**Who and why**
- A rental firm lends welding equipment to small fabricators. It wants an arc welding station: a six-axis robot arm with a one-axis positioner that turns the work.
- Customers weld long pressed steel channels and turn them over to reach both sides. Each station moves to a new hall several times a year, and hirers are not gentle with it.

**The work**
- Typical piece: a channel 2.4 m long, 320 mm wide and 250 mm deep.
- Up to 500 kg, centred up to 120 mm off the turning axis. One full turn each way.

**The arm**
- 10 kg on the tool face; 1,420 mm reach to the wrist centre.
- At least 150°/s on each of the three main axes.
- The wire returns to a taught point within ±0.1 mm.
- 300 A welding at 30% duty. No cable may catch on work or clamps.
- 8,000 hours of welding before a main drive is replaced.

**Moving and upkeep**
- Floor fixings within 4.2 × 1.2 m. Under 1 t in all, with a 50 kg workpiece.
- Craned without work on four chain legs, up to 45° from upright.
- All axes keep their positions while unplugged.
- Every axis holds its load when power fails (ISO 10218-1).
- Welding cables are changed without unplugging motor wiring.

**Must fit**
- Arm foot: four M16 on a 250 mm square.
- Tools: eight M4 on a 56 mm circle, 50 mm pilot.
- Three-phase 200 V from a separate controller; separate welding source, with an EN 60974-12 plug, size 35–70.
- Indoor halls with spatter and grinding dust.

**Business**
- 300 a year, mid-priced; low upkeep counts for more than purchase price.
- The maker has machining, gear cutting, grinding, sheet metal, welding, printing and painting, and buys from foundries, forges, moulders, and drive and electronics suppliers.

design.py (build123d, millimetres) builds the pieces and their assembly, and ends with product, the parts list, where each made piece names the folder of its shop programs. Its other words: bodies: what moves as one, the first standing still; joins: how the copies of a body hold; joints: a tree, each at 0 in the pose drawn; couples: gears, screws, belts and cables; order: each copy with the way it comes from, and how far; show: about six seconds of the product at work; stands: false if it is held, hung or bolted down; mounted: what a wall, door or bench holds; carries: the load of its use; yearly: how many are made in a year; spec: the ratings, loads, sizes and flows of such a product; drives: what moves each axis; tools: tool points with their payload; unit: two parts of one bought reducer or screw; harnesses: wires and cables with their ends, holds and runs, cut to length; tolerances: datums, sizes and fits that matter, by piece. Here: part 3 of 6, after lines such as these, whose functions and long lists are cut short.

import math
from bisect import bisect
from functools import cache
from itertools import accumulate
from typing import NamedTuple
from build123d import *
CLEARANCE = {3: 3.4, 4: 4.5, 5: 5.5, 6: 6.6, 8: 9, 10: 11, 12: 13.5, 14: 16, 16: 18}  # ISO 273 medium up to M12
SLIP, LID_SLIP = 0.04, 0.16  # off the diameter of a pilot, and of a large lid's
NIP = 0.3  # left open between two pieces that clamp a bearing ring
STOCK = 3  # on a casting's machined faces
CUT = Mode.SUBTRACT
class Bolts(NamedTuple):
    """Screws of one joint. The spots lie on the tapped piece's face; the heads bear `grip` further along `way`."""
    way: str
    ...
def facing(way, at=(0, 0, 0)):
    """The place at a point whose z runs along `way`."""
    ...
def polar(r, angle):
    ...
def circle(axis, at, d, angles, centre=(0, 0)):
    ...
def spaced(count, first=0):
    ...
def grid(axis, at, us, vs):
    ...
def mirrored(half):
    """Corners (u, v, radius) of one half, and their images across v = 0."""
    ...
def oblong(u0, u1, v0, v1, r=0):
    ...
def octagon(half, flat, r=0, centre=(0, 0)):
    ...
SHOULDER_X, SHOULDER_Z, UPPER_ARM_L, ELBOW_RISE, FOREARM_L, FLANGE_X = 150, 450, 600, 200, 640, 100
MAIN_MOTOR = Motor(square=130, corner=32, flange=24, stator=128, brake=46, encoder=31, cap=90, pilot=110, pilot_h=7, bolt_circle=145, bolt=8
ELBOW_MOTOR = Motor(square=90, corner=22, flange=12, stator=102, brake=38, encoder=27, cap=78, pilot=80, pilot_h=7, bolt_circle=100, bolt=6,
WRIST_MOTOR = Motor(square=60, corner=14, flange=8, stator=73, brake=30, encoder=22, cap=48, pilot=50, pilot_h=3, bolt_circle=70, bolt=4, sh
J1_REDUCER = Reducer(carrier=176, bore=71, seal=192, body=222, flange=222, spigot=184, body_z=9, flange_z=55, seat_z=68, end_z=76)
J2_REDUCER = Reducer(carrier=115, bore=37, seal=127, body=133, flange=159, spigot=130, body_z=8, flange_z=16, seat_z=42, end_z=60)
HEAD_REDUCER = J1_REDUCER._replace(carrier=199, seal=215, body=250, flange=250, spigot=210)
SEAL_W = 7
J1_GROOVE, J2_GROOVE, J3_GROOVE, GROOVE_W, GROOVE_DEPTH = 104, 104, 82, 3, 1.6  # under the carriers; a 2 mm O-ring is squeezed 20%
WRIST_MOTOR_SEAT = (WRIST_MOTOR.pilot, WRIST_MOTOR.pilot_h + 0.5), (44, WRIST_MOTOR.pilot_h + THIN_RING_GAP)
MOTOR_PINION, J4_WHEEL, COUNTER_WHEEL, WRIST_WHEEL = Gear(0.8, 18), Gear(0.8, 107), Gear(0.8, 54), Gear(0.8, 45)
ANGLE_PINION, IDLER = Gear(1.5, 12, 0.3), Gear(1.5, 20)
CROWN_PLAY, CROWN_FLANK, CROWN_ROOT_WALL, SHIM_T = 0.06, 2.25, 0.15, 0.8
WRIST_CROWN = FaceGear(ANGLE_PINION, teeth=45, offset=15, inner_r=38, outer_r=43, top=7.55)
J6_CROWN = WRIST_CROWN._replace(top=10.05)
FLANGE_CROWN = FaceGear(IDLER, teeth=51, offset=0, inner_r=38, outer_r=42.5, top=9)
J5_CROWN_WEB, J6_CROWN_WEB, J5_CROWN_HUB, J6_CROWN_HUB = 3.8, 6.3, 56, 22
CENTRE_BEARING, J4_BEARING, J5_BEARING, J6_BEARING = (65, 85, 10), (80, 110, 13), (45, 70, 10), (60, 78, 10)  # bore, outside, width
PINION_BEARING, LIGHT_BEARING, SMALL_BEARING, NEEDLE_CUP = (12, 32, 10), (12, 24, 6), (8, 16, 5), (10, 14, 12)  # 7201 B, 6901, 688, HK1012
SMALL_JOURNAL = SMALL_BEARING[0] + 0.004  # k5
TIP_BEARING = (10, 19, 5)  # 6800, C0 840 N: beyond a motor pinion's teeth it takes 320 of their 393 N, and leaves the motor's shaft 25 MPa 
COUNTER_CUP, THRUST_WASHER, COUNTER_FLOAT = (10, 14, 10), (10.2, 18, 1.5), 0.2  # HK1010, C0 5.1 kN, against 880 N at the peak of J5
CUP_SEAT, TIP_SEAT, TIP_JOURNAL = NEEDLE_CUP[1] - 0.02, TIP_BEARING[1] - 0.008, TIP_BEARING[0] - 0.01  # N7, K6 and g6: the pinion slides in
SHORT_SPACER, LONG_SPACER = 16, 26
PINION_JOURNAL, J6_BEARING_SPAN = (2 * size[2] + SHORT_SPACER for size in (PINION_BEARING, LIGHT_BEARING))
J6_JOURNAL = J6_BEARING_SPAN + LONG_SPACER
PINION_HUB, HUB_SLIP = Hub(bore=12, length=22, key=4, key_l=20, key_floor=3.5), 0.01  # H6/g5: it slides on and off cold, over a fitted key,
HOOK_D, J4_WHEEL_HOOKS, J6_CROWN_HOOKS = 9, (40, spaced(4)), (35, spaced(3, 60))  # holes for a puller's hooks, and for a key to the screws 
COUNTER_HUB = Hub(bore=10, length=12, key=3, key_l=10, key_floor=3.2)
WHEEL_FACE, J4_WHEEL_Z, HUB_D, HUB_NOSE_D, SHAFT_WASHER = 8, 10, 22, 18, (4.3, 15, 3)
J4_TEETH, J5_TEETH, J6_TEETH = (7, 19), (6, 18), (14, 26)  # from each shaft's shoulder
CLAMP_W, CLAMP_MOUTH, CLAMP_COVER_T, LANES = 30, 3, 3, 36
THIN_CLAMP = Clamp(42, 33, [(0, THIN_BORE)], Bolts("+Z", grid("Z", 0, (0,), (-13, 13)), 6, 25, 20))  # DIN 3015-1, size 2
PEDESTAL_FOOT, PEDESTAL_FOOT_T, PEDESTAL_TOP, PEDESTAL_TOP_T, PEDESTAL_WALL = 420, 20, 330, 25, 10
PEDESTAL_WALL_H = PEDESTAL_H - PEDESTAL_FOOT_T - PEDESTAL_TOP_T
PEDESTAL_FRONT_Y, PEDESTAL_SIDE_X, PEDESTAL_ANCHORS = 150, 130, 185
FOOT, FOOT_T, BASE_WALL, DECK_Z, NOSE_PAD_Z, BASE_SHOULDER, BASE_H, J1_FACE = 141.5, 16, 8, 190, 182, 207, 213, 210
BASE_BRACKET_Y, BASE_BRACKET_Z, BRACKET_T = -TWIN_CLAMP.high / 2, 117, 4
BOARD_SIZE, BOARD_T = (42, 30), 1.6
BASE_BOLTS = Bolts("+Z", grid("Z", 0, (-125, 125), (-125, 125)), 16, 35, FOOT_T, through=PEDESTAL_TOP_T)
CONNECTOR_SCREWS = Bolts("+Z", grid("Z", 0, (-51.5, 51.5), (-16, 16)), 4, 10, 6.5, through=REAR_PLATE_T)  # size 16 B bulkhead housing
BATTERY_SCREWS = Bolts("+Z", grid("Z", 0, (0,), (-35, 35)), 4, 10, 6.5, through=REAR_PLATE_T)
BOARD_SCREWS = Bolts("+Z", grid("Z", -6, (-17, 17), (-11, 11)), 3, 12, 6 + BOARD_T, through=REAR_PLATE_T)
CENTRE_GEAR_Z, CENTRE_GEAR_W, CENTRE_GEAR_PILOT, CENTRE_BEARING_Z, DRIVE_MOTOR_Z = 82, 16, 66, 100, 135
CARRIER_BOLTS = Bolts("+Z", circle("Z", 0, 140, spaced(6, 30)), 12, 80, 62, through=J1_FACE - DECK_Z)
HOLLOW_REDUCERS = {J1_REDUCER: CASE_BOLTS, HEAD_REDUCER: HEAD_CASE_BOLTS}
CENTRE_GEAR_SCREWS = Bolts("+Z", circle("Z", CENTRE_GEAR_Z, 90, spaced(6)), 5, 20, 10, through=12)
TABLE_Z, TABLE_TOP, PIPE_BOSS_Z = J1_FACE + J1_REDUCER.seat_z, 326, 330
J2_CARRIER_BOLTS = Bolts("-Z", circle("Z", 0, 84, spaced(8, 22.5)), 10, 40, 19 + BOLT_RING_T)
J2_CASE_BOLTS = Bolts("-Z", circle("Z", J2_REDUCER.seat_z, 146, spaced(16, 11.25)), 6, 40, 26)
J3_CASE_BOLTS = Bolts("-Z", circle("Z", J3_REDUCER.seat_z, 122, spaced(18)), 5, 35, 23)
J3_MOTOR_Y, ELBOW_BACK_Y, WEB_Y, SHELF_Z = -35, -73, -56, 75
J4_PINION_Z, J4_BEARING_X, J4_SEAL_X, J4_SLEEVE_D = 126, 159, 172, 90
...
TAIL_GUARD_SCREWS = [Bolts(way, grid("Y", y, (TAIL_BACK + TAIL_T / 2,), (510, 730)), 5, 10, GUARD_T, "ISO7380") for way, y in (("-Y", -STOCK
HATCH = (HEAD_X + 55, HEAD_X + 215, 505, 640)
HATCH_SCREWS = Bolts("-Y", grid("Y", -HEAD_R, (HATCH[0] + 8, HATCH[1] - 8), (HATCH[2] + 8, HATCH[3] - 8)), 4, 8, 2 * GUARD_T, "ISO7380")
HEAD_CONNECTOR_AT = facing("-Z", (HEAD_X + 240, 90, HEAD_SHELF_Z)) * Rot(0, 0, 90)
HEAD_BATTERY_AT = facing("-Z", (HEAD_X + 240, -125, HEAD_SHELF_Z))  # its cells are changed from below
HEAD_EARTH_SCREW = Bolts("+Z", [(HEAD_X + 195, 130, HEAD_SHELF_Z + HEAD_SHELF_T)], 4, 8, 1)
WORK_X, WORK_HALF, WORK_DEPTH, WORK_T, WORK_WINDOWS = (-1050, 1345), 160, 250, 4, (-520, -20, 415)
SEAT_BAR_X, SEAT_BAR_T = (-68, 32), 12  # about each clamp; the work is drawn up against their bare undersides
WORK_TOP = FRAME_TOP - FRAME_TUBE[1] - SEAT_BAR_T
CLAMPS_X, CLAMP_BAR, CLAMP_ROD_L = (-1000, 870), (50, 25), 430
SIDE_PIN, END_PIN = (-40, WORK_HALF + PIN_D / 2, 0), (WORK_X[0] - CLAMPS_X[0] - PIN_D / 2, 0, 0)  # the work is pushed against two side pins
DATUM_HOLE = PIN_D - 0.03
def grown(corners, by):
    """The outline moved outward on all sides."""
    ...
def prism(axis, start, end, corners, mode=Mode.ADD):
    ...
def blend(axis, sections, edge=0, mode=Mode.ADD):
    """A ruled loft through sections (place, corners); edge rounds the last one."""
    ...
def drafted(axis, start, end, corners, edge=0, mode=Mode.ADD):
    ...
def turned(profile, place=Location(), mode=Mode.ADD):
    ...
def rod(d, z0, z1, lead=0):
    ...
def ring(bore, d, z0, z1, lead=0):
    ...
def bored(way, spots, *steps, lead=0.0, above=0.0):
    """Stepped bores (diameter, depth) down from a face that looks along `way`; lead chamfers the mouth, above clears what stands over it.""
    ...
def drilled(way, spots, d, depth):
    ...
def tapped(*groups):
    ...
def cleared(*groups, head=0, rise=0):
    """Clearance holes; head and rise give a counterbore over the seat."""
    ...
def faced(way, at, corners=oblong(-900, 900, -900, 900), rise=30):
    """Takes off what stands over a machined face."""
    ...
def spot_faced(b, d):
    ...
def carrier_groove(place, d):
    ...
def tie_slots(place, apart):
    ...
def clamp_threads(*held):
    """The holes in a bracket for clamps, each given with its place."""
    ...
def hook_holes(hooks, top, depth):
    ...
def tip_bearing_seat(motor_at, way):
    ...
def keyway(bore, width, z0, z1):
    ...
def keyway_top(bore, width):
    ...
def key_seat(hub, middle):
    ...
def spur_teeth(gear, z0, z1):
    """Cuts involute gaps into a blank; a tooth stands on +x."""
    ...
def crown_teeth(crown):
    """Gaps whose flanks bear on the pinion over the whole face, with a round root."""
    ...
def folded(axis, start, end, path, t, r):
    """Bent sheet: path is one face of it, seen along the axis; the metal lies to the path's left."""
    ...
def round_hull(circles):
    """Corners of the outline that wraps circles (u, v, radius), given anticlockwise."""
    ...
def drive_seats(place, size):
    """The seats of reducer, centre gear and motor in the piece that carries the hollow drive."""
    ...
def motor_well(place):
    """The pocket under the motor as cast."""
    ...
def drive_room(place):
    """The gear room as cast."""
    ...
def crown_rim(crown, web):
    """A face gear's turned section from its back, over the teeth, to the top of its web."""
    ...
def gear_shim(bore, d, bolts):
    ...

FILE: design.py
def seal_sleeve(bore, d, length):
    """A hard, ground track for a lip seal. Its end at z = 0 leads the lip on, and clamps a bearing's inner ring."""
    with BuildPart() as sleeve:
        turned([(bore, 0, 0.3), (d - 1, 0), (d, 1.5), (d, length), (bore, length, 0.3)])
    return sleeve.part


def make_j4_seal_sleeve():
    return seal_sleeve(J4_BEARING[0], J4_SLEEVE_D, FOREARM_REAR - J4_SEAL_X)


def make_elbow_bracket():
    (x, end, z), y, half = ELBOW_CLAMP_AT.position + Vector(BRACKET_T, -CLAMP_W / 2), -SIDE_PAD_Y, THIN_CLAMP.across / 2
    with BuildPart() as bracket:
        folded("Z", z - half, SIDE_PAD_Z[1] + 12, [(x, end), (x, y), (SIDE_PAD_X - 12, y)], BRACKET_T, BRACKET_T)
        prism("Y", end, y, oblong(SIDE_PAD_X + 12, 160, z + half, 260, 6), CUT)
        tie_slots(ELBOW_TIE, 16)
        cleared(ELBOW_BRACKET_BOLTS)
        tapped(*clamp_threads((THIN_CLAMP, ELBOW_CLAMP_AT)))
    return bracket.part


def feeder_bush_holes(y):
    return BUSHES[6][0], [(x, y, z) for x, _, z in FEEDER_BOLTS[0].spots]


def make_feeder_bracket():
    (y0, y1), (d, spots) = CHEEK_Y, feeder_bush_holes(CHEEK_Y[1])
    with BuildPart() as bracket:
        folded("X", -85, 30, [(y0, 160), (y0, SHELF_Z), (y1, SHELF_Z), (y1, 160)], FEEDER_T, 4)
        prism("Y", y0, y1, [(-46, SHELF_Z), (30, SHELF_Z), (30, 105), (4, 160), (-85, 160), (-85, 132), (-46, 105)], Mode.INTERSECT)
        tie_slots(FEEDER_TIE, 12)
        bored("+Y", spots, (d, y1 - y0))
        cleared(SHELF_BOLTS)
    return bracket.part


@cache
def make_feeder_insulator():
    return plate("Y", 0, FEEDER_INSULATOR_T, FEEDER_INSULATOR, [feeder_bush_holes(FEEDER_INSULATOR_T)])


# ---------------------------------------------------------------- gears and shafts of J4, J5 and J6
@cache
def make_wrist_pinion():
    (z0, z1), tip, bore = WRIST_PINION_TEETH, 2 * MOTOR_PINION.tip_r, WRIST_MOTOR.shaft
    journal, end = TIP_JOURNAL, TIP_BEARING_Z + TIP_BEARING[2]
    with BuildPart() as pinion:
        turned([(bore, 4, 0.4), (17, 4, 0.5), (17, 22.5, 0.5), (12, 22.5), (12, z0), (tip, z0), (tip, z1), (journal, z1), (journal, end, 0.5), (6, end), (6, z1), (3.4, z1), (3.4, 20.5), (bore, 20.5)])
        spur_teeth(MOTOR_PINION, z0, z1)
        keyway(bore, WRIST_MOTOR.key, 4, 17)
    return pinion.part


def wheel(gear, z=0, hooks=None):
    """A wheel for a pinion shaft, with its teeth from z on; the nose of its hub bears on the inner ring."""
    hub, tip = PINION_HUB, 2 * gear.tip_r
    with BuildPart() as part:
        turned([(hub.bore, 0, 0.3), *[(HUB_D, 0, 0.5), (HUB_D, z)] * (z > 0), (tip, z), (tip, z + WHEEL_FACE), (HUB_D, z + WHEEL_FACE), (HUB_D, hub.length - 2), (HUB_NOSE_D, hub.length), (hub.bore, hub.length, 0.5)])
        spur_teeth(gear, z, z + WHEEL_FACE)
        keyway(hub.bore, hub.key, 0, hub.length)
        if hooks:
            hook_holes(hooks, z + WHEEL_FACE, WHEEL_FACE)
    return part.part


def make_j4_wheel():
    return wheel(J4_WHEEL, J4_WHEEL_Z, J4_WHEEL_HOOKS)


def make_counter_wheel():
    hub, tip = COUNTER_HUB, 2 * COUNTER_WHEEL.tip_r
    with BuildPart() as part:
        turned([(hub.bore, 0, 0.3), (tip, 0), (tip, WHEEL_FACE), (15.5, WHEEL_FACE), (15.5, hub.length), (hub.bore, hub.length, 0.5)])
        spur_teeth(COUNTER_WHEEL, 0, WHEEL_FACE)
        keyway(hub.bore, hub.key, 0, hub.length)
    return part.part


@cache
def make_wrist_wheel():
    return wheel(WRIST_WHEEL)

def end_screw(journal):
    """Draws wheel, bearings and spacers against the shoulder of a pinion shaft."""
    return Bolts("-Z", [(0, 0, NIP - journal - PINION_HUB.length)], 4, 12, NIP + SHAFT_WASHER[2], "ISO7380")


def key_middle(journal):
    return -journal - (PINION_HUB.length - NIP) / 2


def pinion_shaft(journal, teeth, nose=0):
    """The shoulder lies at z = 0, the teeth above it, journal and wheel seat below; `nose` is the shoulder of a second journal, beyond the teeth."""
    tip, d, screw = 2 * ANGLE_PINION.tip_r, PINION_BEARING[0], end_screw(journal)
    end, top, seat = screw.spots[0][2], nose + LIGHT_BEARING[2], PINION_HUB.bore - HUB_SLIP
    beyond = [(15, teeth[1]), (15, nose), (d, nose), (d, top, 0.4), (0, top)] if nose else [(0, teeth[1])]
    with BuildPart() as shaft:
        turned([(0, end), (seat, end, 0.3), (seat, -journal - 1), (d, -journal), (d, 0), (15, 0), (15, teeth[0]), (tip, teeth[0]), (tip, teeth[1]), *beyond])
        spur_teeth(ANGLE_PINION, *teeth)
        key_seat(PINION_HUB, key_middle(journal))
        tapped(screw)
    return shaft.part


def make_j4_pinion_shaft():
    return pinion_shaft(PINION_JOURNAL, J4_TEETH)


def make_j5_pinion_shaft():
    return pinion_shaft(PINION_JOURNAL, J5_TEETH)


def make_j6_pinion_shaft():
    return pinion_shaft(J6_JOURNAL, J6_TEETH)


def make_cross_shaft():
    return pinion_shaft(CROSS_JOURNAL, CROSS_TEETH, LID_PAD_Y - CROSS_SHOULDER_Y)


def spacer(length, bore=PINION_BEARING[0] + 0.2, d=15):
    with BuildPart() as part:
        turned(ring(bore, d, -length, 0))
    return part.part


def make_outer_spacer():
    """Ground to one length with the short spacer, so that the pair of bearings keeps its preload."""
    return spacer(SHORT_SPACER, 26, PINION_BEARING[1] - 0.2)


def make_short_spacer():
    return spacer(SHORT_SPACER)


def make_long_spacer():
    return spacer(LONG_SPACER)


COUNTER_WHEEL_Z, COUNTER_SPAN = 20, 47


def make_countershaft():
    (z0, z1), tip, d, w, seat, stop = COUNTER_TEETH, 2 * MOTOR_PINION.tip_r, SMALL_JOURNAL, SMALL_BEARING[2], COUNTER_HUB.bore + 0.02, COUNTER_WHEEL_Z + COUNTER_HUB.length
    race, collar, end = COUNTER_CUP[0], COUNTER_SPAN - THRUST_WASHER[2] - COUNTER_FLOAT, COUNTER_SPAN + COUNTER_CUP[2] - 0.5
    with BuildPart() as shaft:
        turned([(0, -w), (d, -w, 0.4), (d, 0), (9.4, 0), (9.4, COUNTER_WHEEL_Z - 1), (seat, COUNTER_WHEEL_Z), (seat, stop), (12, stop), (12, z0), (tip, z0), (tip, z1),
                (12, z1), (12, collar), (race, collar), (race, end, 0.4), (0, end)])
        spur_teeth(MOTOR_PINION, z0, z1)
        key_seat(COUNTER_HUB, COUNTER_WHEEL_Z + COUNTER_HUB.length / 2)
    return shaft.part


def drive_pin_hole():
    bored("+X", [(DRIVE_HUB / 2, 0, DRIVE_PIN_Z)], (DRIVE_PIN_D, DRIVE_HUB))


def make_drive_shaft():
    with BuildPart() as shaft:
        turned(rod(SMALL_JOURNAL, DRIVE_SHAFT_X - WRIST_FACE, DRIVE_TEETH[1]))
        drive_pin_hole()
    return shaft.part


def make_drive_pinion():
    (z0, z1), tip, bore = DRIVE_TEETH, 2 * MOTOR_PINION.tip_r, DRIVE_PINION_BORE
    with BuildPart() as pinion:
        turned([(bore, 0, 0.3), (10.5, 0), (DRIVE_HUB, 2), (DRIVE_HUB, z0), (tip, z0), (tip, z1), (bore, z1, 0.3)])
        drive_pin_hole()
        spur_teeth(MOTOR_PINION, z0, z1)
    return pinion.part


def make_j5_face_gear():
    low, shoulder, high = J5_CROWN_Y - J5_SPLIT_Y + NIP, J5_CROWN_SEAT, J5_CROWN_Y - J5_SPLIT_Y + J5_CROWN_BOLTS.grip
    seat, lip, hub = LIGHT_BEARING[1], J5_CROWN_Y - CROSS_SHOULDER_Y + LIGHT_BEARING[2], J5_BEARING[0] - 0.01
    with BuildPart() as gear:
        turned([(seat, low, 0.4), (hub, low, 0.5), (hub, shoulder), (52, shoulder), (52, 0), *crown_rim(WRIST_CROWN, J5_CROWN_WEB), (J5_CROWN_HUB, J5_CROWN_WEB), (J5_CROWN_HUB, high, 0.5),
                (21, high, 0.4), (21, lip), (seat, lip)])
        crown_teeth(WRIST_CROWN)
        cleared(J5_CROWN_BOLTS.seen_from(J5_CROWN_AT))
        bored("+Z", [(x, 0, high) for x, _, _ in J5_CROWN_DOWELS], (DOWEL_D, high - low))
    return gear.part


def make_j5_seal_sleeve():
    return seal_sleeve(J5_BEARING[0] - 0.04, J5_SLEEVE_D, YOKE_Y[0] - CROWN_ROOM_Y - J5_BEARING[2])


def make_j6_face_gear():
    hub, top = PINION_HUB, J6_CROWN_SEAT
    floor = top - hub.length
    with BuildPart() as gear:
        turned([(hub.bore, floor), (18, floor), (18, 0), *crown_rim(J6_CROWN, J6_CROWN_WEB), (J6_CROWN_HUB, J6_CROWN_WEB), (J6_CROWN_HUB, top - 7), (HUB_NOSE_D, top - 4), (HUB_NOSE_D, top), (hub.bore, top, 0.5)])
        crown_teeth(J6_CROWN)
        keyway(hub.bore, hub.key, floor, top)
        hook_holes(J6_CROWN_HOOKS, J6_CROWN_WEB, J6_CROWN_WEB)
    return gear.part


def make_idler():
    (z0, z1), tip = IDLER_FACE, 2 * IDLER.tip_r
    with BuildPart() as idler:
        turned([(CUP_SEAT, 0, 0.3), (20, 0), (20, z0), (tip, z0), (tip, z1), (20, z1), (20, IDLER_L, 0.3), (CUP_SEAT, IDLER_L, 0.3)])
        spur_teeth(IDLER, z0, z1)
    return idler.part


def make_flange_gear():
    hub = FLANGE_CROWN_SEAT
    web = hub - SHIM_T - NIP + FLANGE_SCREWS.grip
    with BuildPart() as gear:
        turned([(J6_PIPE_D + 0.1, hub), (65, hub, 0.3), (65, 0), *crown_rim(FLANGE_CROWN, web), (J6_PIPE_D + 0.1, web)])
        crown_teeth(FLANGE_CROWN)
        cleared(FLANGE_SCREWS.seen_from(FLANGE_CROWN_AT))
    return gear.part


def make_flange_shim():
    return gear_shim(J6_PIPE_D + 0.3, 65, FLANGE_SCREWS)


# ---------------------------------------------------------------- forearm, motor housing and wrist housing
def forearm_section(right=RIGHT_Y, scallop=0):
    return mirrored([(LEFT_Y + STOCK, HALF_H, 0), (right + 22 + scallop, HALF_H, 8), (right + 1, 29 - scallop, 8), (right, 0, 0)])


def forearm_hollow(high=HALF_H - 5, right=RIGHT_Y, scallop=0):
    return mirrored([(LEFT_Y + STOCK, high, 0), (right - 21.5 + high + scallop, high, 4), (right + 7, 28.5 - scallop, 4)])


def flange_outline(left=LEFT_Y):
    """The face between the forearm's castings, with an ear for a bolt at each corner."""
    return mirrored([(left, 35, 3.5), (EAR_Y, 35, 4), (EAR_Y, HALF_H, 5), (RIGHT_Y + 1, HALF_H, 5), (RIGHT_Y, 0, 0)])


def cast_flange(face, way):
    """way: +1 if the casting lies in front of this face."""
    prism("X", face - way * STOCK, face + way * (EAR_T + 2), flange_outline(LEFT_Y + STOCK))


def between_ears(face):
    prism("X", face - EAR_T - 2, face + STOCK, oblong(LEFT_Y, 0, -35, 35))


def bolt_seats(face):
    """Flats for the heads behind the ears on the right."""
    for side in (-1, 1):
        prism("Y", RIGHT_Y, SEAT_Y, oblong(face - EAR_T - 14, face - EAR_T, side * 35, side * 60, 3), CUT)


def dowel_holes(way, face, spots=DOWEL_SPOTS, d=DOWEL_D):
    drilled(way, [(face, *s) for s in spots], d, 8)


@cache
def forearm_skin():
    with BuildPart() as skin:
        blend("X", [(FOREARM_REAR, forearm_section(RIGHT_Y + 18)), (FOREARM_REAR + 18, forearm_section()), *((x, forearm_section(scallop=depth)) for x, depth in SCALLOP),
                    (MID_FACE - 24, forearm_section()), (MID_FACE - EAR_T - 2, forearm_section())])
        cast_flange(MID_FACE, -1)
        blend("Z", [(z, oblong(RIB_X[0] + 0.1 * abs(z), RIB_X[1] - 0.1 * abs(z), RIGHT_Y - RIB_H + 0.03 * abs(z), RIGHT_Y + 4, 2)) for z in (-RIB_HALF, 0, RIB_HALF)])
        turned(rod(93, SPINDLE_X[1] - STOCK, FOREARM_ROOM_X), facing("+X"))
    return skin.part


@cache
def forearm_room():
    with BuildPart() as room:
        blend("X", [(FOREARM_ROOM_X, forearm_hollow(right=RIGHT_Y + 6)), (FOREARM_ROOM_X + 6, forearm_hollow()), *((x, forearm_hollow(scallop=depth)) for x, depth in SCALLOP),
                    (MID_FACE - 24, forearm_hollow()), (MID_FACE - 14, forearm_hollow(40)), (MID_FACE + STOCK, forearm_hollow(40))])
        turned(rod(J4_PASSAGE - 6, SPINDLE_X[1] - STOCK, FOREARM_ROOM_X + 2), facing("+X"))
        between_ears(MID_FACE)
    return room.part


def make_forearm():
    with BuildPart() as forearm:
        add(forearm_skin())
        add(forearm_room(), mode=CUT)
        faced("-X", SPINDLE_X[1])
        faced("+X", MID_FACE)
        faced("-Y", GATE_FLAT_Y - RIB_H)
        spigot, x = J4_BEARING[0] + 0.04, SPINDLE_X[1]
        turned([(spigot - 1, x), (100, x), (100, FOREARM_REAR), (spigot, FOREARM_REAR), (spigot, x + 0.5)], facing("+X"), CUT)
        bored("-X", [(x, 0, 0)], (J4_PASSAGE, 21), lead=0.5)
        faced("+Y", LEFT_Y, oblong(MID_FACE - 30, MID_FACE - EAR_T, -60, 60))
        bolt_seats(MID_FACE)
        dowel_holes("+X", MID_FACE)
        cleared(MID_BOLTS, WIRE_CLAMP_SCREW)
        tapped(FOREARM_BOLTS, *HOOD_SCREWS)
    return forearm.part


@cache
def motor_housing_skin():
    with BuildPart() as skin:
        prism("X", MID_FACE + EAR_T + 2, PLATE_FACE - EAR_T - 2, forearm_section())
        cast_flange(MID_FACE, 1)
        cast_flange(PLATE_FACE, -1)
    return skin.part


@cache
def motor_housing_room():
    with BuildPart() as room:
        blend("X", [(x, forearm_hollow(high)) for x, high in ((MID_FACE + EAR_T, 40), (358, 40), (368, 45), (445, 45), (455, 40), (PLATE_FACE + STOCK, 40))])
        between_ears(PLATE_FACE)
    return room.part


def make_motor_housing():
    with BuildPart() as housing:
        add(motor_housing_skin())
        add(motor_housing_room(), mode=CUT)
        faced("-X", MID_FACE)
        faced("+X", PLATE_FACE)
        faced("+Y", LEFT_Y, oblong(MID_FACE + EAR_T, PLATE_FACE - EAR_T, -60, 60))
        faced("-Y", SIDE_LID_Y, oblong(351, 467, -34, 34))
        prism("Y", SIDE_LID_Y, SIDE_LID_Y + 6, oblong(367, 451, -21, 21, 8), CUT)
        bolt_seats(PLATE_FACE)
        bored("-X", [J6_MOTOR_AT.position], WRIST_MOTOR_SEAT[0], (30, EAR_T), lead=0.5)
        prism("X", MID_FACE, MID_FACE + EAR_T, oblong(-92, -58, 26, 40, 6), CUT)
        dowel_holes("-X", MID_FACE, d=DOWEL_SLIP_D)
        dowel_holes("+X", PLATE_FACE, d=DOWEL_SLIP_D)
        cleared(WRIST_BOLTS)
        tapped(MID_BOLTS, WRIST_MOTOR_BOLTS.moved(J6_MOTOR_AT), LEFT_LID_SCREWS, SIDE_LID_SCREWS, *FRONT_HOOD_SCREWS)
    return housing.part


def make_motor_plate():
    t, (_, seat, w) = WRIST_FACE - PLATE_FACE, SMALL_BEARING
    with BuildPart() as plate:
        prism("X", PLATE_FACE, WRIST_FACE, flange_outline(LEFT_Y + STOCK))
        bored("-X", [J5_MOTOR_AT.position], *WRIST_MOTOR_SEAT, (20, t), lead=0.5)
        bored("+X", [(WRIST_FACE, *J6_MOTOR)], (seat, w), (14, t))
        bored("+X", [(WRIST_FACE, *COUNTERSHAFT)], (seat, w), (13, w + 1))
        bored("+X", [(WRIST_FACE, *s) for s in DOWEL_SPOTS], (DOWEL_D, t))
        cleared(WRIST_BOLTS)
        tapped(WRIST_MOTOR_BOLTS.moved(J5_MOTOR_AT))
    return plate.part


def make_left_lid():
    step, high = PLATE_FACE - EAR_T - 6, HALF_H - 0.3
    with BuildPart() as lid:
        prism("Y", LEFT_Y, LEFT_Y + LID_T, mirrored([(PLATE_FACE - 0.3, 34.5, 1), (step, 34.5, 0), (step, high, 3), (MID_FACE + EAR_T + 0.5, high, 3)]))
        cleared(LEFT_LID_SCREWS)
    return lid.part


def make_side_lid():
    with BuildPart() as lid:
        prism("Y", SIDE_LID_Y - LID_T, SIDE_LID_Y, oblong(353, 465, -28, 28, 5))
        cleared(SIDE_LID_SCREWS)
    return lid.part


def hood_tent(inset):
    """The room under one face of the hood: two slopes of 45 degrees, and a side that closes in toward the front."""
    high, ridge, (x0, x1), (y0, y1) = HALF_H + HOOD_T - inset, 70 - inset * math.sqrt(2), HOOD_X, HOOD_Y
    with BuildPart() as tent:
        prism("X", x0, x1, mirrored([(ridge, 0), (ridge - high, high), (-30, high)]))
        split(bisect_by=Plane((x0, y0, 0), z_dir=(y0 - y1, x1 - x0, 0)).offset(-inset), keep=Keep.BOTTOM)
        fillet([e for e in tent.edges() if e.length >= x1 - x0 - 1 and e.center().Y > 0], 4.5 - inset)
    return tent.part


def hood_length(x0, x1, bolts):
    with BuildPart() as hood:
        add(hood_tent(0))
        add(hood_tent(HOOD_T), mode=CUT)
        prism("X", x0, x1, square(200), Mode.INTERSECT)
        cleared(*bolts)
    return hood.part


def make_forearm_hood():
    return hood_length(HOOD_X[0], HOOD_SEAM, HOOD_SCREWS)


def make_front_hood():
    return hood_length(HOOD_SEAM + 0.5, HOOD_X[1], FRONT_HOOD_SCREWS)


def gear_chamber(deep):
    """Round all wheels, or, further in, round the last stage only."""
    left = [(*COUNTERSHAFT, 10)] if deep else [(*COUNTERSHAFT, COUNTER_WHEEL.tip_r + 1.6), (*J5_MOTOR, 10.5)]
    return round_hull([(*J6_SHAFT, WRIST_WHEEL.tip_r + 1.2), (*J5_SHAFT, WRIST_WHEEL.tip_r + 1.2), *left])


@cache
def wrist_housing_skin():
    with BuildPart() as skin:
        blend("X", [(x, mirrored([(left, 0, 0), (left - 1, left_z, 4), (left_top, high, 4), (right_top, high, 4), (right + 1, right_z, 4), (right, 0, 0)]))
                    for x, left, left_top, left_z, right, right_top, right_z, high in WRIST_ROWS])
        cast_flange(WRIST_FACE, 1)
        nose = WRIST_ROWS[-1][0]
        prism("Y", RIGHT_Y, 0, [(nose - 0.1, 0), (nose - 0.6, 24), (nose + 1, 24), (nose + 1, -24), (nose - 0.6, -24)], CUT)
    return skin.part


@cache
def wrist_housing_room():
    with BuildPart() as room:
        turned([(0, 40), (56, 40), (56, 70), (84, 70, 3), (84, 125), (0, 125)], facing("-Y", (FOREARM_L, 0, 0)))
        drafted("X", WRIST_FACE - STOCK, CHAMBER_STEP - STOCK, grown(gear_chamber(False), -2), edge=3)
    return room.part


def make_wrist_housing():
    with BuildPart() as housing:
        add(wrist_housing_skin())
        add(wrist_housing_room(), mode=CUT)
        faced("-X", WRIST_FACE)
        faced("-Y", GATE_FLAT_Y)
        faced("-Y", WRIST_LID_Y, oblong(588, 720, -60, 60))
        faced("+Y", WRIST_INNER_Y, oblong(556, 720, -60, 60))
        prism("X", WRIST_FACE, CHAMBER_STEP, gear_chamber(False), CUT)
        prism("X", CHAMBER_STEP, CHAMBER_END, gear_chamber(True), CUT)
        for shaft, size, shoulder in ((J5_SHAFT, PINION_BEARING, J5_PINION_X), (J6_SHAFT, LIGHT_BEARING, J6_PINION_X)):
            bored("-X", [(CHAMBER_END, *shaft)], (size[1], shoulder - CHAMBER_END), PINION_WAY)
        bored("-X", WRIST_KEEPER_SCREW.spots, (KEEPER_WELL, 0), above=KEEPER_X - CHAMBER_END)
        bored("-X", [(CHAMBER_END, *COUNTERSHAFT)], (CUP_SEAT, COUNTER_CUP[2]))
        tip_bearing_seat(J5_MOTOR_AT, "-X")
        floor = CROWN_ROOM_Y - WRIST_LID_Y
        bored("-Y", [(FOREARM_L, WRIST_LID_Y, 0)], (90, floor + NIP), (J5_BEARING[1], floor + J5_BEARING[2]), (62, 60), lead=0.5)
        dowel_holes("-X", WRIST_FACE)
        tapped(WRIST_BOLTS, WRIST_LID_SCREWS, J5_RETAINER_SCREWS, WRIST_KEEPER_SCREW)
    return housing.part


def make_wrist_lid():
    with BuildPart() as lid:
        prism("Y", RIGHT_Y, WRIST_LID_Y, WRIST_LID)
        cleared(WRIST_LID_SCREWS)
        tapped(WRIST_SIGHT_GLASS, WRIST_OIL_PLUG)
    return lid.part


def make_j5_retainer():
    with BuildPart() as retainer:
        turned(ring(63, 89, 0, RETAINER_T))
        cleared(J5_RETAINER_SCREWS.seen_from(J5_RETAINER_AT))
    return retainer.part


# ---------------------------------------------------------------- yoke and J6
def make_yoke():
    with BuildPart() as yoke:
        prism("Y", *YOKE_Y, YOKE_OUTLINE)
        pilot = J5_BEARING[0] - 0.01
        turned([(0, -YOKE_Y[0]), (pilot, -YOKE_Y[0]), (pilot, -J5_SPLIT_Y, 0.5), (0, -J5_SPLIT_Y)], facing("-Y"))
        prism("Y", YOKE_FLOOR_Y, YOKE_Y[1], mirrored([(45, 18), (-17, 18, 14)]), CUT)
        bored("+Y", [(0, YOKE_FLOOR_Y, 0)], (17, 20))
        bored("+Y", [(IDLER_X, YOKE_FLOOR_Y, 0)], (NEEDLE_CUP[0], IDLER_PIN_SUNK))
        dowel_holes("+X", YOKE_FRONT, YOKE_DOWELS)
        drilled("-Y", J5_CROWN_DOWELS, DOWEL_D, YOKE_PIN_DEPTH)
        drilled("+Y", YOKE_LID_DOWELS, DOWEL_D, YOKE_PIN_DEPTH)
        tapped(J5_CROWN_BOLTS, *YOKE_LID_SCREWS, YOKE_BOLTS)
    return yoke.part


def make_yoke_lid():
    with BuildPart() as lid:
        prism("Y", YOKE_Y[1], YOKE_Y[1] + YOKE_LID_T, YOKE_OUTLINE)
        # The pad ends flush with the front, where it seals the oil room against the J6 housing
        prism("Y", LID_PAD_Y, YOKE_Y[1], mirrored([(YOKE_FRONT, 16, 0), (-16, 16, 14)]))
        bored("-Y", [(0, LID_PAD_Y, 0)], (LIGHT_BEARING[1], CROSS_JOURNAL))
        bored("-Y", [(IDLER_X, LID_PAD_Y, 0)], (NEEDLE_CUP[0], 5.5))
        bored("-Y", YOKE_LID_DOWELS, (DOWEL_D, YOKE_LID_T))
        outer = YOKE_Y[1] + YOKE_LID_T
        prism("Y", outer, outer + IDLER_BOSS_H, mirrored([(YOKE_FRONT, 13, 0), (YOKE_FRONT - 16, 13, 13)]))
        for side in (-1, 1):
            prism("Y", outer - SCOOP_DEPTH, outer, oblong(-28, 50, side * 27, side * 70, 6), CUT)
        cleared(*YOKE_LID_SCREWS)
    return lid.part


def make_j6_housing():
    with BuildPart() as housing:
        prism("X", YOKE_FRONT, NOSE_X, J6_OUTLINE)
        bored("+X", [(NOSE_X, 0, 0)], (91, 6.5), (87, NOSE_X - J6_WALL_X), (56, 25), lead=0.3)
        prism("X", YOKE_FRONT, IDLER_WINDOW_X, oblong(-45, -31, -18, 18, 3), CUT)
        dowel_holes("-X", YOKE_FRONT, YOKE_DOWELS, DOWEL_SLIP_D)
        cleared(YOKE_BOLTS)
        tapped(NOSE_SCREWS)
    return housing.part


def make_j6_nose():
    with BuildPart() as nose:
        prism("X", NOSE_X, NOSE_FLANGE_X, J6_OUTLINE)
        turned([(0, J6_BEARING_X + NIP), (91 - SLIP, J6_BEARING_X + NIP), (91 - SLIP, NOSE_X), (NOSE_D, NOSE_X), (NOSE_D, NOSE_END - SEAL_W), (NOSE_D - 2, NOSE_END - SEAL_W), (NOSE_D - 2, NOSE_END, 1), (0, NOSE_END)], facing("+X"))
        bored("-X", [(J6_BEARING_X + NIP, 0, 0)], (J6_BEARING[1], 2 * J6_BEARING[2] - NIP), (72, 40), lead=0.5)
        bored("+X", [(NOSE_END, 0, 0)], (76, SEAL_W), lead=0.5)
        cleared(YOKE_BOLTS, NOSE_SCREWS)
        tapped(J6_RETAINER_SCREWS)
    return nose.part


def make_j6_retainer():
    with BuildPart() as retainer:
        turned(ring(72, 90.5, 0, J6_RETAINER_T))
        cleared(J6_RETAINER_SCREWS.seen_from(J6_RETAINER_AT))
    return retainer.part


def make_tool_flange():
    rear, seat = FLANGE_SCREWS.spots[0][0], J6_BEARING[0]
    shoulder = rear - NIP + 2 * J6_BEARING[2]
    with BuildPart() as flange:
        turned([(J6_PIPE_D, rear, 0.3), (seat, rear, 0.5), (seat, shoulder), (FLANGE_D, shoulder), (FLANGE_D, 0, 0.5), (TOOL_PILOT, 0, 0.3), (TOOL_PILOT, -4), (J6_PASSAGE, -4), (J6_PASSAGE, shoulder - 10), (J6_PIPE_D, shoulder - 10)])
        tapped(FLANGE_SCREWS.seen_from(facing("+X")), TOOL_HOLES.seen_from(facing("+X")))
    return flange.part


def make_j6_pipe():
    with BuildPart() as pipe:
        turned(ring(J6_PASSAGE, J6_PIPE_D + J6_PIPE_PRESS, 0, 30.5, 0.4))
    return pipe.part


def make_insulator():
    with BuildPart() as insulator:
        turned([(40, -3), (TOOL_PILOT - SLIP, -3, 0.5), (TOOL_PILOT - SLIP, 0), (INSULATOR_D, 0, 0.5), (INSULATOR_D, INSULATOR_T, 0.5), (40, INSULATOR_T, 0.5)])
        cleared(INSULATOR_SCREWS.seen_from(facing("+X")), head=8, rise=5)
        tapped(MOUNT_SCREWS.seen_from(facing("+X")))
    return insulator.part


# ---------------------------------------------------------------- pedestal
def plate(axis, start, end, corners, holes=(), threads=()):
    """A piece cut from plate; holes are (diameter, spots on the face at `end`)."""
    with BuildPart() as part:
        prism(axis, start, end, corners)
        for d, spots in holes:
            bored("+" + axis, spots, (d, end - start))
        tapped(*threads)
    return part.part


def square(size, r=0):
    return oblong(-size / 2, size / 2, -size / 2, size / 2, r)


def make_pedestal_foot():
    anchors = (-PEDESTAL_ANCHORS, PEDESTAL_ANCHORS)
    return plate("Z", 0, PEDESTAL_FOOT_T, square(PEDESTAL_FOOT + 20, 10), [(22, grid("Z", PEDESTAL_FOOT_T, anchors, anchors))])


def make_pedestal_top():
    return plate("Z", -PEDESTAL_TOP_T, 0, square(PEDESTAL_TOP, 10), [(120, [(0, 0, 0)])], [BASE_BOLTS])


def make_pedestal_front():
    return plate("Y", PEDESTAL_FRONT_Y - PEDESTAL_WALL, PEDESTAL_FRONT_Y, [(-190, 0), (190, 0), (140, PEDESTAL_WALL_H), (-140, PEDESTAL_WALL_H)])


def make_pedestal_side():
    half = PEDESTAL_FRONT_Y - PEDESTAL_WALL
    return plate("X", PEDESTAL_SIDE_X - PEDESTAL_WALL, PEDESTAL_SIDE_X, oblong(-half, half, 0, PEDESTAL_WALL_H))


# ---------------------------------------------------------------- positioner
def box_tube(size, length):
    w, h, wall = size
    with BuildPart() as tube:
        with BuildSketch(Plane.YZ):
            RectangleRounded(w, h, 2 * wall)
            RectangleRounded(w - 2 * wall, h - 2 * wall, wall, mode=CUT)
        extrude(amount=length / 2, both=True)
    return tube.part


def make_bed_rail():
    with BuildPart() as rail:
        add(box_tube(BED_TUBE, BED_L))
        bored("+Z", EYE_RAIL_SPOTS, (EYE_RAIL_HOLE, 2 * BED_TUBE[2]))
    return rail.part


def make_bed_tie():
    return box_tube(BED_TUBE, 2 * BED_RAIL_Y - BED_TUBE[0])


def make_bed_foot():
    return plate("Z", 0, BED_FOOT_T, oblong(-55, 55, -275, 275, 10), [(18, grid("Z", BED_FOOT_T, (0,), (-247, 247)))])


def bed_plate(x0, x1, stock_bolts, dowels):
    eyes = [s for s in EYE_SPOTS if x0 < s[0] < x1]
    return plate("Z", BED_TOP - BED_PLATE_T, BED_TOP, oblong(x0, x1, -BED_HALF, BED_HALF), [(PIN_D, [(x, y, BED_TOP) for x, y, _ in dowels]), (EYE_PLATE_HOLE, eyes)], [stock_bolts])


def make_tail_bed_plate():
    return bed_plate(BED_X[0], BED_MID, TAIL_FOOT_BOLTS, TAIL_DOWELS)


def make_head_bed_plate():
    return bed_plate(BED_MID, BED_X[1], HEAD_FOOT_BOLTS, HEAD_DOWELS)

@cache
def eye_boss_blank():
    with BuildPart() as blank:
        turned([(0, -EYE_BOSS_L), (EYE_BOSS_D, -EYE_BOSS_L, EYE_BOSS_LEAD), (EYE_BOSS_D, 0), (EYE_PILOT, 0), (EYE_PILOT, EYE_PILOT_L, EYE_BOSS_LEAD), (0, EYE_PILOT_L)])
    return blank.part


def make_eye_boss():
    with BuildPart() as boss:
        add(eye_boss_blank())
        tapped(EYE_BOSS_THREAD)
        bored("+Z", EYE_BOSS_THREAD.spots, (EYE_THREAD, 2 * EYE_BOSS_LEAD), lead=EYE_BOSS_LEAD)
    return boss.part


def stock_foot(bolts, dowels):
    xs = [s[0] for s in bolts.spots]
    with BuildPart() as foot:
        prism("Z", STOCK_Z - STOCK_FOOT_T, STOCK_Z, oblong(min(xs) - 22, max(xs) + 22, -STOCK_HALF - 15, STOCK_HALF + 15, 8))
        cleared(bolts)
        bored("+Z", dowels, (PIN_D, STOCK_FOOT_T))
    return foot.part


def make_headstock_foot():
    return stock_foot(HEAD_FOOT_BOLTS, HEAD_DOWELS)


def make_tailstock_foot():
    return stock_foot(TAIL_FOOT_BOLTS, TAIL_DOWELS)


def arch(r, z0):
    return [(r, z0), (r, AXIS_Z + r, r), (-r, AXIS_Z + r, r), (-r, z0)]


def make_headstock_face():
    waist = HEAD_SHELF_Z - 30
    corners = [(-STOCK_HALF, waist), (-STOCK_HALF, STOCK_Z), (STOCK_HALF, STOCK_Z), (STOCK_HALF, waist), *arch(HEAD_R, HEAD_SHELF_Z)]
    with BuildPart() as face:
        prism("X", HEAD_X - FACE_T, HEAD_X, corners)
        bored("+X", [(HEAD_X, 0, AXIS_Z)], (HEAD_REDUCER.body + 2, FACE_T))
        bored("+X", FACE_DOWELS, (PIN_D, FACE_T))
        cleared(HEAD_HOUSING_BOLTS.moved(STATION.inverse() * HEAD_DRIVE))
        tapped(*(b._replace(spots=b.spots[:3]) for b in HEAD_GUARD_SCREWS))
    return face.part


def make_headstock_side():
    return plate("Y", -STOCK_WALL / 2, STOCK_WALL / 2, oblong(HEAD_X, HEAD_X + HEAD_DEPTH - STOCK_WALL, STOCK_Z, HEAD_SHELF_Z))


def make_headstock_back():
    return plate("X", HEAD_X + HEAD_DEPTH - STOCK_WALL, HEAD_X + HEAD_DEPTH, oblong(-STOCK_HALF, STOCK_HALF, STOCK_Z, HEAD_SHELF_Z), [(12, [(HEAD_X + HEAD_DEPTH, 0, STOCK_Z + 30)])])


def make_headstock_shelf():
    with BuildPart() as shelf:
        prism("Z", HEAD_SHELF_Z, HEAD_SHELF_Z + HEAD_SHELF_T, oblong(HEAD_X, HEAD_END, -HEAD_R, HEAD_R))
        with Locations(HEAD_CONNECTOR_AT):
            Box(82, 35, 2 * HEAD_SHELF_T, mode=CUT)
        with Locations(HEAD_BATTERY_AT):
            Box(57, 57, 2 * HEAD_SHELF_T, mode=CUT)
        tapped(CONNECTOR_SCREWS._replace(through=0).moved(HEAD_CONNECTOR_AT), BATTERY_SCREWS._replace(through=0).moved(HEAD_BATTERY_AT), HEAD_EARTH_SCREW, *(b._replace(spots=b.spots[3:]) for b in HEAD_GUARD_SCREWS))
    return shelf.part


@cache
def headstock_housing_skin():
    floor = J1_REDUCER.seat_z - STOCK
    with BuildPart() as skin:
        drafted("Z", floor, 103, square(268, 30), edge=2)
        drafted("Z", floor, DRIVE_MOTOR_Z + STOCK, oblong(-69, 69, 39, 171, 12))
        turned([(0, 95), (180, 95), (178, 110, 3), (104, 110), (102, PIPE_BOSS_Z - J1_FACE), (0, PIPE_BOSS_Z - J1_FACE)])
        motor_well(Location())
    return skin.part


def make_headstock_housing():
    with BuildPart() as housing:
        add(headstock_housing_skin())
        add(drive_room(Location()), mode=CUT)
        faced("-Z", J1_REDUCER.seat_z)
        faced("+Z", DRIVE_MOTOR_Z)
        drive_seats(Location(), HEAD_REDUCER)
        bored("-Z", HOUSING_DOWELS, (PIN_D, 40))
        bored("+Z", [(0, 0, PIPE_BOSS_Z - J1_FACE)], (72, SEAL_W), lead=0.5)
        spot_faced(HEAD_GREASE_PLUGS, 16)
        tapped(HEAD_HOUSING_BOLTS, HEAD_GREASE_PLUGS)
    return housing.part


def make_head_guard():
    with BuildPart() as guard:
        folded("X", HEAD_X - FACE_T, HEAD_END, [c[:2] for c in arch(HEAD_R, HEAD_SHELF_Z - 3)[::-1]], GUARD_T, HEAD_R)
        prism("Y", -HEAD_R - GUARD_T, -HEAD_R, grown(oblong(*HATCH, 22), -16), CUT)
        cleared(*HEAD_GUARD_SCREWS, HATCH_SCREWS)
    return guard.part


def make_head_guard_end():
    return plate("X", HEAD_END, HEAD_END + GUARD_T, arch(HEAD_R + GUARD_T, HEAD_SHELF_Z - 3))


def make_hatch():
    with BuildPart() as hatch:
        prism("Y", -HEAD_R - 2 * GUARD_T, -HEAD_R - GUARD_T, oblong(*HATCH, 4))
        cleared(HATCH_SCREWS)
    return hatch.part


@cache
def make_tailstock_face():
    with BuildPart() as face:
        prism("X", TAIL_BACK, TAIL_BACK + TAIL_T, oblong(-STOCK_HALF, STOCK_HALF, STOCK_Z, TAIL_TOP))
        bored("-X", [(TAIL_BACK, 0, AXIS_Z)], (TAIL_SHAFT_D + 10, TAIL_T))
        tapped(*(b.moved(STATION.inverse() * BRUSH_AT) for b in (TAIL_BEARING_BOLTS, BRUSH_BOLTS)), *TAIL_GUARD_SCREWS)
    return face.part


def make_tailstock_side():
    return plate("Y", -STOCK_WALL / 2, STOCK_WALL / 2, oblong(TAIL_BACK + TAIL_T, TAIL_X - TAIL_T, STOCK_Z, TAIL_TOP - 2 * STOCK_WALL))


def make_tailstock_cap():
    return plate("Z", TAIL_TOP - 2 * STOCK_WALL, TAIL_TOP - STOCK_WALL, oblong(TAIL_BACK + TAIL_T, TAIL_X - TAIL_T, 5 - STOCK_HALF, STOCK_HALF - 5))


def tail_guard_path(grow=0):
    half, top = STOCK_HALF + grow, TAIL_TOP + 12 + grow
    return [(-half, TAIL_GUARD_Z, 0), (-half, top, 12 + grow), (half, top, 12 + grow), (half, TAIL_GUARD_Z, 0)]


def make_tail_guard():
    with BuildPart() as guard:
        folded("X", TAIL_BACK - TAIL_GUARD_L, TAIL_BACK + TAIL_T, [c[:2] for c in tail_guard_path()], GUARD_T, 12)
        cleared(*TAIL_GUARD_SCREWS)
    return guard.part


def make_tail_guard_end():
    return plate("X", TAIL_BACK - TAIL_GUARD_L - GUARD_T, TAIL_BACK - TAIL_GUARD_L, tail_guard_path(GUARD_T))


def make_head_faceplate():
    floor = FACEPLATE_RECESS - FACEPLATE_T
    with BuildPart() as faceplate:
        turned([(40, floor), (HEAD_REDUCER.carrier, floor), (HEAD_REDUCER.carrier, -FACEPLATE_T, 0.5), (FACEPLATE_D, -FACEPLATE_T, 1), (FACEPLATE_D, 0, 1), (FACEPLATE_PILOT, 0), (FACEPLATE_PILOT, 4, 1), (40, 4)])
        carrier_groove(facing("-Z", (0, 0, floor)), J1_GROOVE)
        tapped(FRAME_BOLTS, CARRIER_BOLTS.moved(HEAD_PLATE_AT.inverse() * HEAD_DRIVE))
    return faceplate.part


def make_tail_faceplate():
    bore = TAIL_SHAFT_D
    with BuildPart() as faceplate:
        turned([(bore, -FACEPLATE_T, 1), (FACEPLATE_D, -FACEPLATE_T, 1), (FACEPLATE_D, 0, 1), (FACEPLATE_PILOT, 0), (FACEPLATE_PILOT, 4, 1), (bore, 4)])
        tapped(FRAME_BOLTS)
    return faceplate.part


def make_tail_shaft():
    (w, length), z = DOG_SLOT, INSERT_SCREW.moved(TAIL_END_AT.inverse() * TAIL_BEARING_AT).spots[0][2]
    with BuildPart() as shaft:
        turned(rod(TAIL_SHAFT_D, -TAIL_SHAFT_L, 0))
        prism("X", DOG_SLOT_FLOOR, TAIL_SHAFT_D, oblong(-w / 2, w / 2, z - length / 2, z + length / 2, w / 2), CUT)
    return shaft.part


def make_head_insulator():
    t = HEAD_INSULATOR_T
    with BuildPart() as insulator:
        turned(ring(FACEPLATE_PILOT + 0.2, FACEPLATE_D, 0, t))
        bored("-Z", FRAME_BOLTS.spots, (BUSH_D, t))
    return insulator.part


def make_tail_insulator():
    t = TAIL_INSULATOR_T
    return plate("Z", 0, t, square(TAIL_BEARING_SQUARE + 6, 18), [(TAIL_SHAFT_D + 6, [(0, 0, t)]), (BUSH_D, [(x, y, t) for x, y, _ in TAIL_BEARING_BOLTS.spots])])


@cache
def frame_end_blank():
    top, half = FRAME_TOP - AXIS_Z + 6, FRAME_HALF + 6
    corners = [(y, z, r) for z, y, r in mirrored([(top, half, 6), (top - 116, half, 20), (-135, 80, 40)])]
    return plate("Z", FRAME_END_T - FRAME_END_PLATE, FRAME_END_T, corners, [(FACEPLATE_PILOT - 10, [(0, 0, FRAME_END_T)]), *FRAME_END_HOLES])


def make_frame_end():
    """Its seat is milled square to the rails after welding."""
    with BuildPart() as frame_end:
        add(frame_end_blank())
        bored("-Z", [(0, 0, 0)], (FACEPLATE_D + 6, 0), above=5)
        bored("-Z", [(0, 0, 0)], (FACEPLATE_PILOT + 0.2, FRAME_END_T))
    return frame_end.part


@cache
def make_seat_bar():
    t = SEAT_BAR_T
    return plate("Z", 0, t, oblong(*SEAT_BAR_X, 5 - FRAME_HALF, FRAME_HALF - 5, 4), [(CLEARANCE[16], grid("Z", t, (0,), (-FRAME_RAIL_Y, FRAME_RAIL_Y))), (DATUM_HOLE, [(x, y, t) for x, y, _ in (SIDE_PIN, END_PIN)])])


def make_frame_rail():
    with BuildPart() as rail:
        add(box_tube(FRAME_TUBE, FRAME_X[1] - FRAME_X[0]))
        bored("+Z", [(x - sum(FRAME_X) / 2, 0, FRAME_TUBE[1] / 2) for x in CLAMPS_X], (CLEARANCE[16], FRAME_TUBE[1]))
    return rail.part


def make_clamp_bar():
    w, t = CLAMP_BAR
    return plate("Z", -t, 0, oblong(-w / 2, w / 2, -FRAME_HALF, FRAME_HALF), [(CLEARANCE[16], grid("Z", 0, (0,), (-FRAME_RAIL_Y, FRAME_RAIL_Y)))])


def workpiece():
    (x0, x1), low = WORK_X, WORK_TOP - WORK_DEPTH
    with BuildPart() as work:
        folded("X", x0, x1, [(WORK_HALF, low), (WORK_HALF, WORK_TOP), (-WORK_HALF, WORK_TOP), (-WORK_HALF, low)], WORK_T, 5)
        for x in WORK_WINDOWS:
            prism("Y", -WORK_HALF, WORK_HALF, oblong(x - 50, x + 50, low + 115, low + 185, 5), CUT)
        prism("Y", -WORK_HALF - WORK_T, WORK_HALF + WORK_T, [(x1 - 235, WORK_TOP), (x1 - 235, WORK_TOP - 16), (x1, WORK_TOP - 60), (x1, WORK_TOP)], CUT)
    return work.part


def make_battery_board():
    with BuildPart() as board:
        Box(*BOARD_SIZE, BOARD_T, align=(Align.CENTER, Align.CENTER, Align.MIN))
        bored("+Z", [(x, y, BOARD_T) for x, y, _ in BOARD_SCREWS.spots], (3.2, BOARD_T))
    return board.part


# ---------------------------------------------------------------- bought parts
SOCKET_HEADS = {3: (5.5, 2.5), 4: (7, 3), 5: (8.5, 4), 6: (10, 5), 8: (13, 6), 10: (16, 8), 12: (18, 10), 14: (21, 12), 16: (24, 14)}  # head, key
BUTTON_HEADS = {3: (5.7, 2), 4: (7.6, 2.5), 5: (9.5, 3), 6: (10.5, 4), 8: (14, 5)}


def hexagon(across_flats):
    return [polar(across_flats / math.sqrt(3), a) for a in spaced(6)]


@cache
def screw(kind, d, length):
    head, key = (SOCKET_HEADS if kind == "ISO4762" else BUTTON_HEADS)[d]
    top, crown = {"ISO4762": (d, [(d, 0), (head, 0), (head, d, 0.1 * d)]), "ISO10642": (0, [(d, -0.62 * d), (2.24 * d, 0)]),
                  "ISO7380": (0.55 * d, [(d, 0), (head, 0), (head, 0.08 * d), (0.8 * head, 0.34 * d), (0.45 * head, 0.55 * d)])}[kind]
    with BuildPart() as part:
        turned([(0, -length), (d, -length, min(0.1 * d, 0.6)), *crown, (0, top)])
        prism("Z", top - 0.45 * d, top, hexagon(key), CUT)
    return part.part


def screws(place, *groups):
    return [place * facing(b.way, s) * Pos(0, 0, b.grip) * screw(b.kind, b.d, b.length) for b in groups for s in b.spots]


def simple(profile):
    with BuildPart() as part:
        turned(profile)
    return part.part


def raceway(d, w, half=1.0):
    return [(d, w / 2 - half), (d + 1.2, w / 2 - half), (d + 1.2, w / 2 + half), (d, w / 2 + half)]


@cache
def inner_ring(size):
    bore, outside, w = size
    land = round(bore + 0.32 * (outside - bore), 1)
    return simple([(bore, 0), (land, 0), *raceway(land, w), (land, w), (bore, w)])


@cache
def outer_ring(size):
    bore, outside, w = size
    inside = round(bore + 0.32 * (outside - bore), 1) + 0.06
    return simple([(inside, 0.3), (outside - 0.32 * (outside - bore), 0.3), (outside - 0.32 * (outside - bore), 0), (outside, 0), (outside, w),
                   (outside - 0.32 * (outside - bore), w), (outside - 0.32 * (outside - bore), w - 0.3), (inside, w - 0.3), *raceway(inside, w, 1.03)[::-1]])


def lip_seal(shaft, seat, w):
    """DIN 3760; the back lies at z = 0 and the lip looks toward +z."""
    return simple([(shaft + 1.5, 0), (seat, 0), (seat, w), (seat - 2.4, w), (seat - 2.4, 1.5), (shaft + 3.5, 1.5), (shaft + 3, w - 0.5), (shaft + 0.8, w - 0.5), (shaft, w - 1.3)])


def sealing_cap(d):
    return simple([(0, 0), (d, 0), (d, -SEAL_W), (d - 4, -SEAL_W), (d - 4, -2), (0, -2)])


def o_ring(bore, cord):
    with BuildPart() as part:
        Torus((bore + cord) / 2, cord / 2)
    return part.part


def o_ring_groove(d, z):
    turned(ring(d - 3.2, d + 1, z - 1.3, z + 1.3), mode=CUT)


def motor_sockets(m):
    """Mouth and size of the power and brake socket, and of the encoder's. All are sealed round ones."""
    (power_x, encoder_x), y, d = ((4, 8), -5, 12) if m is WRIST_MOTOR else ((14, 12), 0, 22)
    return ((m.square / 2 + power_x, y, -m.stator - m.brake / 2), d), ((m.cap / 2 + encoder_x, y, -m.stator - m.brake - m.encoder / 2), 12)


def motor_room(m):
    """The rotor's outline, from just past the pilot to the encoder's disc."""
    journal, drum, back = m.shaft + 6, 0.5 * m.square, -m.stator - m.brake
    return [(0, m.pilot_h + 1), (journal, m.pilot_h + 1), (journal, -m.flange - 4), (drum, -m.flange - 4), (drum, 12 - m.stator), (journal, 12 - m.stator), (journal, -m.stator - 8),
            (0.65 * m.square, -m.stator - 8), (0.65 * m.square, -m.stator - 12), (m.shaft, -m.stator - 12), (m.shaft, back - 6), (0.6 * m.cap, back - 6), (0.6 * m.cap, back - 8), (0, back - 8)]


def motor_clearance(m):
    turned([(max(2 * r, 0), z) for r, z, _ in grown([(d / 2, z) for d, z in motor_room(m)], 0.1)], mode=CUT)


def motor_body(m):
    return octagon(m.square / 2, m.square / 2 - m.corner * 1.3, 2)


def motor_socket(mouth, d):
    turned(rod(d, -20, 0), facing("+X", mouth))


@cache
def stator(m):
    with BuildPart() as part:
        prism("Z", -m.flange, 0, octagon(m.square / 2, 0.405 * m.square))
        prism("Z", -m.stator, -m.flange, motor_body(m))
        turned([(0, 0), (m.pilot - SLIP, 0), (m.pilot - SLIP, m.pilot_h, 0.5), (0, m.pilot_h)])
        if m.pilot_h > 5:
            o_ring_groove(m.pilot, m.pilot_h / 2)
        bored("+Z", circle("Z", 0, m.bolt_circle, spaced(4, 45)), (CLEARANCE[m.bolt], m.flange))
        motor_clearance(m)
    return part.part


@cache
def brake(m):
    with BuildPart() as part:
        seam = 7 - m.stator - m.brake
        prism("Z", seam + 0.8, -m.stator, motor_body(m))
        prism("Z", seam, seam + 0.8, grown(motor_body(m), -0.6))
        prism("Z", -m.stator - m.brake, seam, motor_body(m))
        motor_socket(*motor_sockets(m)[0])
        motor_clearance(m)
    return part.part


@cache
def encoder(m):
    back, shape = -m.stator - m.brake, octagon(m.cap / 2, m.cap / 4, 9 if m is MAIN_MOTOR else 4)
    with BuildPart() as part:
        if m is MAIN_MOTOR:
            for a, b in ((m.cap / 2, 0.35 * m.cap), (0.35 * m.cap, m.cap / 2)):
                prism("Z", back - 10, back, oblong(-a, a, -b, b, 6))
            shape = grown(shape, -3)
        blend("Z", [(back, shape), (back - m.encoder, grown(shape, -0.03 * m.cap))], edge=2)
        if m is ELBOW_MOTOR:
            prism("Z", back - m.encoder, back - m.encoder + 1.5, oblong(-22, -7, -27, 27, 4), CUT)
        motor_socket(*motor_sockets(m)[1])
        motor_clearance(m)
    return part.part


@cache
def rotor(m):
    with BuildPart() as part:
        turned(motor_room(m))
        turned([(0, 0), (m.shaft - 0.01, 0), (m.shaft - 0.01, m.shaft_end, 0.4), (0, m.shaft_end)])
        prism("X", 0, keyway_top(m.shaft, m.key) - 0.2, oblong(0.01 - m.key / 2, m.key / 2 - 0.01, m.pilot_h + 2, m.shaft_end - 4, m.key / 2 - 0.01))
        bored("+Z", [(0, 0, m.shaft_end)], (m.end_screw, 2.5 * m.end_screw))
    return part.part


def main_bearings(size):
    """Diameter and places of a reducer's two angular bearings."""
    return size.carrier - 6, (size.body_z + SEAL_W + 7, size.end_z - 20 if size in HOLLOW_REDUCERS else size.end_z - 10)


@cache
def carrier(size):
    race, rows = main_bearings(size)
    neck, top = size.body_z + SEAL_W, CARRIER_BOLTS.grip if size in HOLLOW_REDUCERS else size.end_z - 4
    with BuildPart() as part:
        bore = [(size.bore, top), (size.bore, 44), (size.bore + 8, 44), (size.bore + 8, 34), (size.bore, 34), (size.bore, 22), (62, 22), (62, 0)] if size in HOLLOW_REDUCERS else [(size.bore, top), (size.bore, 0, 1)]
        turned([(size.carrier - SLIP, 0, 0.5), (size.carrier - SLIP, neck - 0.3), (race, neck - 0.3), *(p for z in rows for p in ((race, z - 4), (race + 8, z), (race, z + 4))), (race, top), *bore])
        if size in HOLLOW_REDUCERS:
            cleared(CARRIER_BOLTS)
        else:
            tapped(J2_CARRIER_BOLTS if size is J2_REDUCER else J3_CARRIER_BOLTS)
    return part.part


@cache
def reducer_case(size):
    race, rows = main_bearings(size)
    race, neck = race + 0.2, size.body_z + SEAL_W
    with BuildPart() as part:
        step = [(size.body, size.flange_z), (size.flange, size.flange_z, 0.5)] if size.flange > size.body else [(size.body, size.flange_z - 0.5), (size.body - 1, size.flange_z), (size.body, size.flange_z + 0.5)]
        turned([(size.seal, size.body_z), (size.body, size.body_z, 0.5), *step, (size.flange, size.seat_z), (size.spigot - SLIP, size.seat_z), (size.spigot - SLIP, size.end_z, 0.8), (race, size.end_z),
                *(p for z in rows[::-1] for p in ((race, z + 4), (race + 8, z), (race, z - 4))), (race, neck), (size.seal, neck)])
        o_ring_groove(size.spigot, size.seat_z + 4)
        if size in HOLLOW_REDUCERS:
            tapped(HOLLOW_REDUCERS[size])
        else:
            cleared(J2_CASE_BOLTS if size is J2_REDUCER else J3_CASE_BOLTS)
        if size is J2_REDUCER:
            turned([(16, size.end_z), (race, size.end_z), (race, size.end_z - 3), (size.bore - 1, size.end_z - 3), (size.bore - 1, size.end_z - 12), (16, size.end_z - 12)])
    return part.part


@cache
def input_sleeve():
    d, z = J1_REDUCER.bore - 0.2, CENTRE_GEAR_Z
    with BuildPart() as part:
        turned([(58, 23), (d, 23), (d, 34.1), (d + 8, 34.1), (d + 8, 43.9), (d, 43.9), (d, z - 12), (104, z - 12), (104, z), (CENTRE_GEAR_PILOT - SLIP, z), (CENTRE_GEAR_PILOT - SLIP, z + 4, 0.5), (58, z + 4)])
        tapped(CENTRE_GEAR_SCREWS)
    return part.part
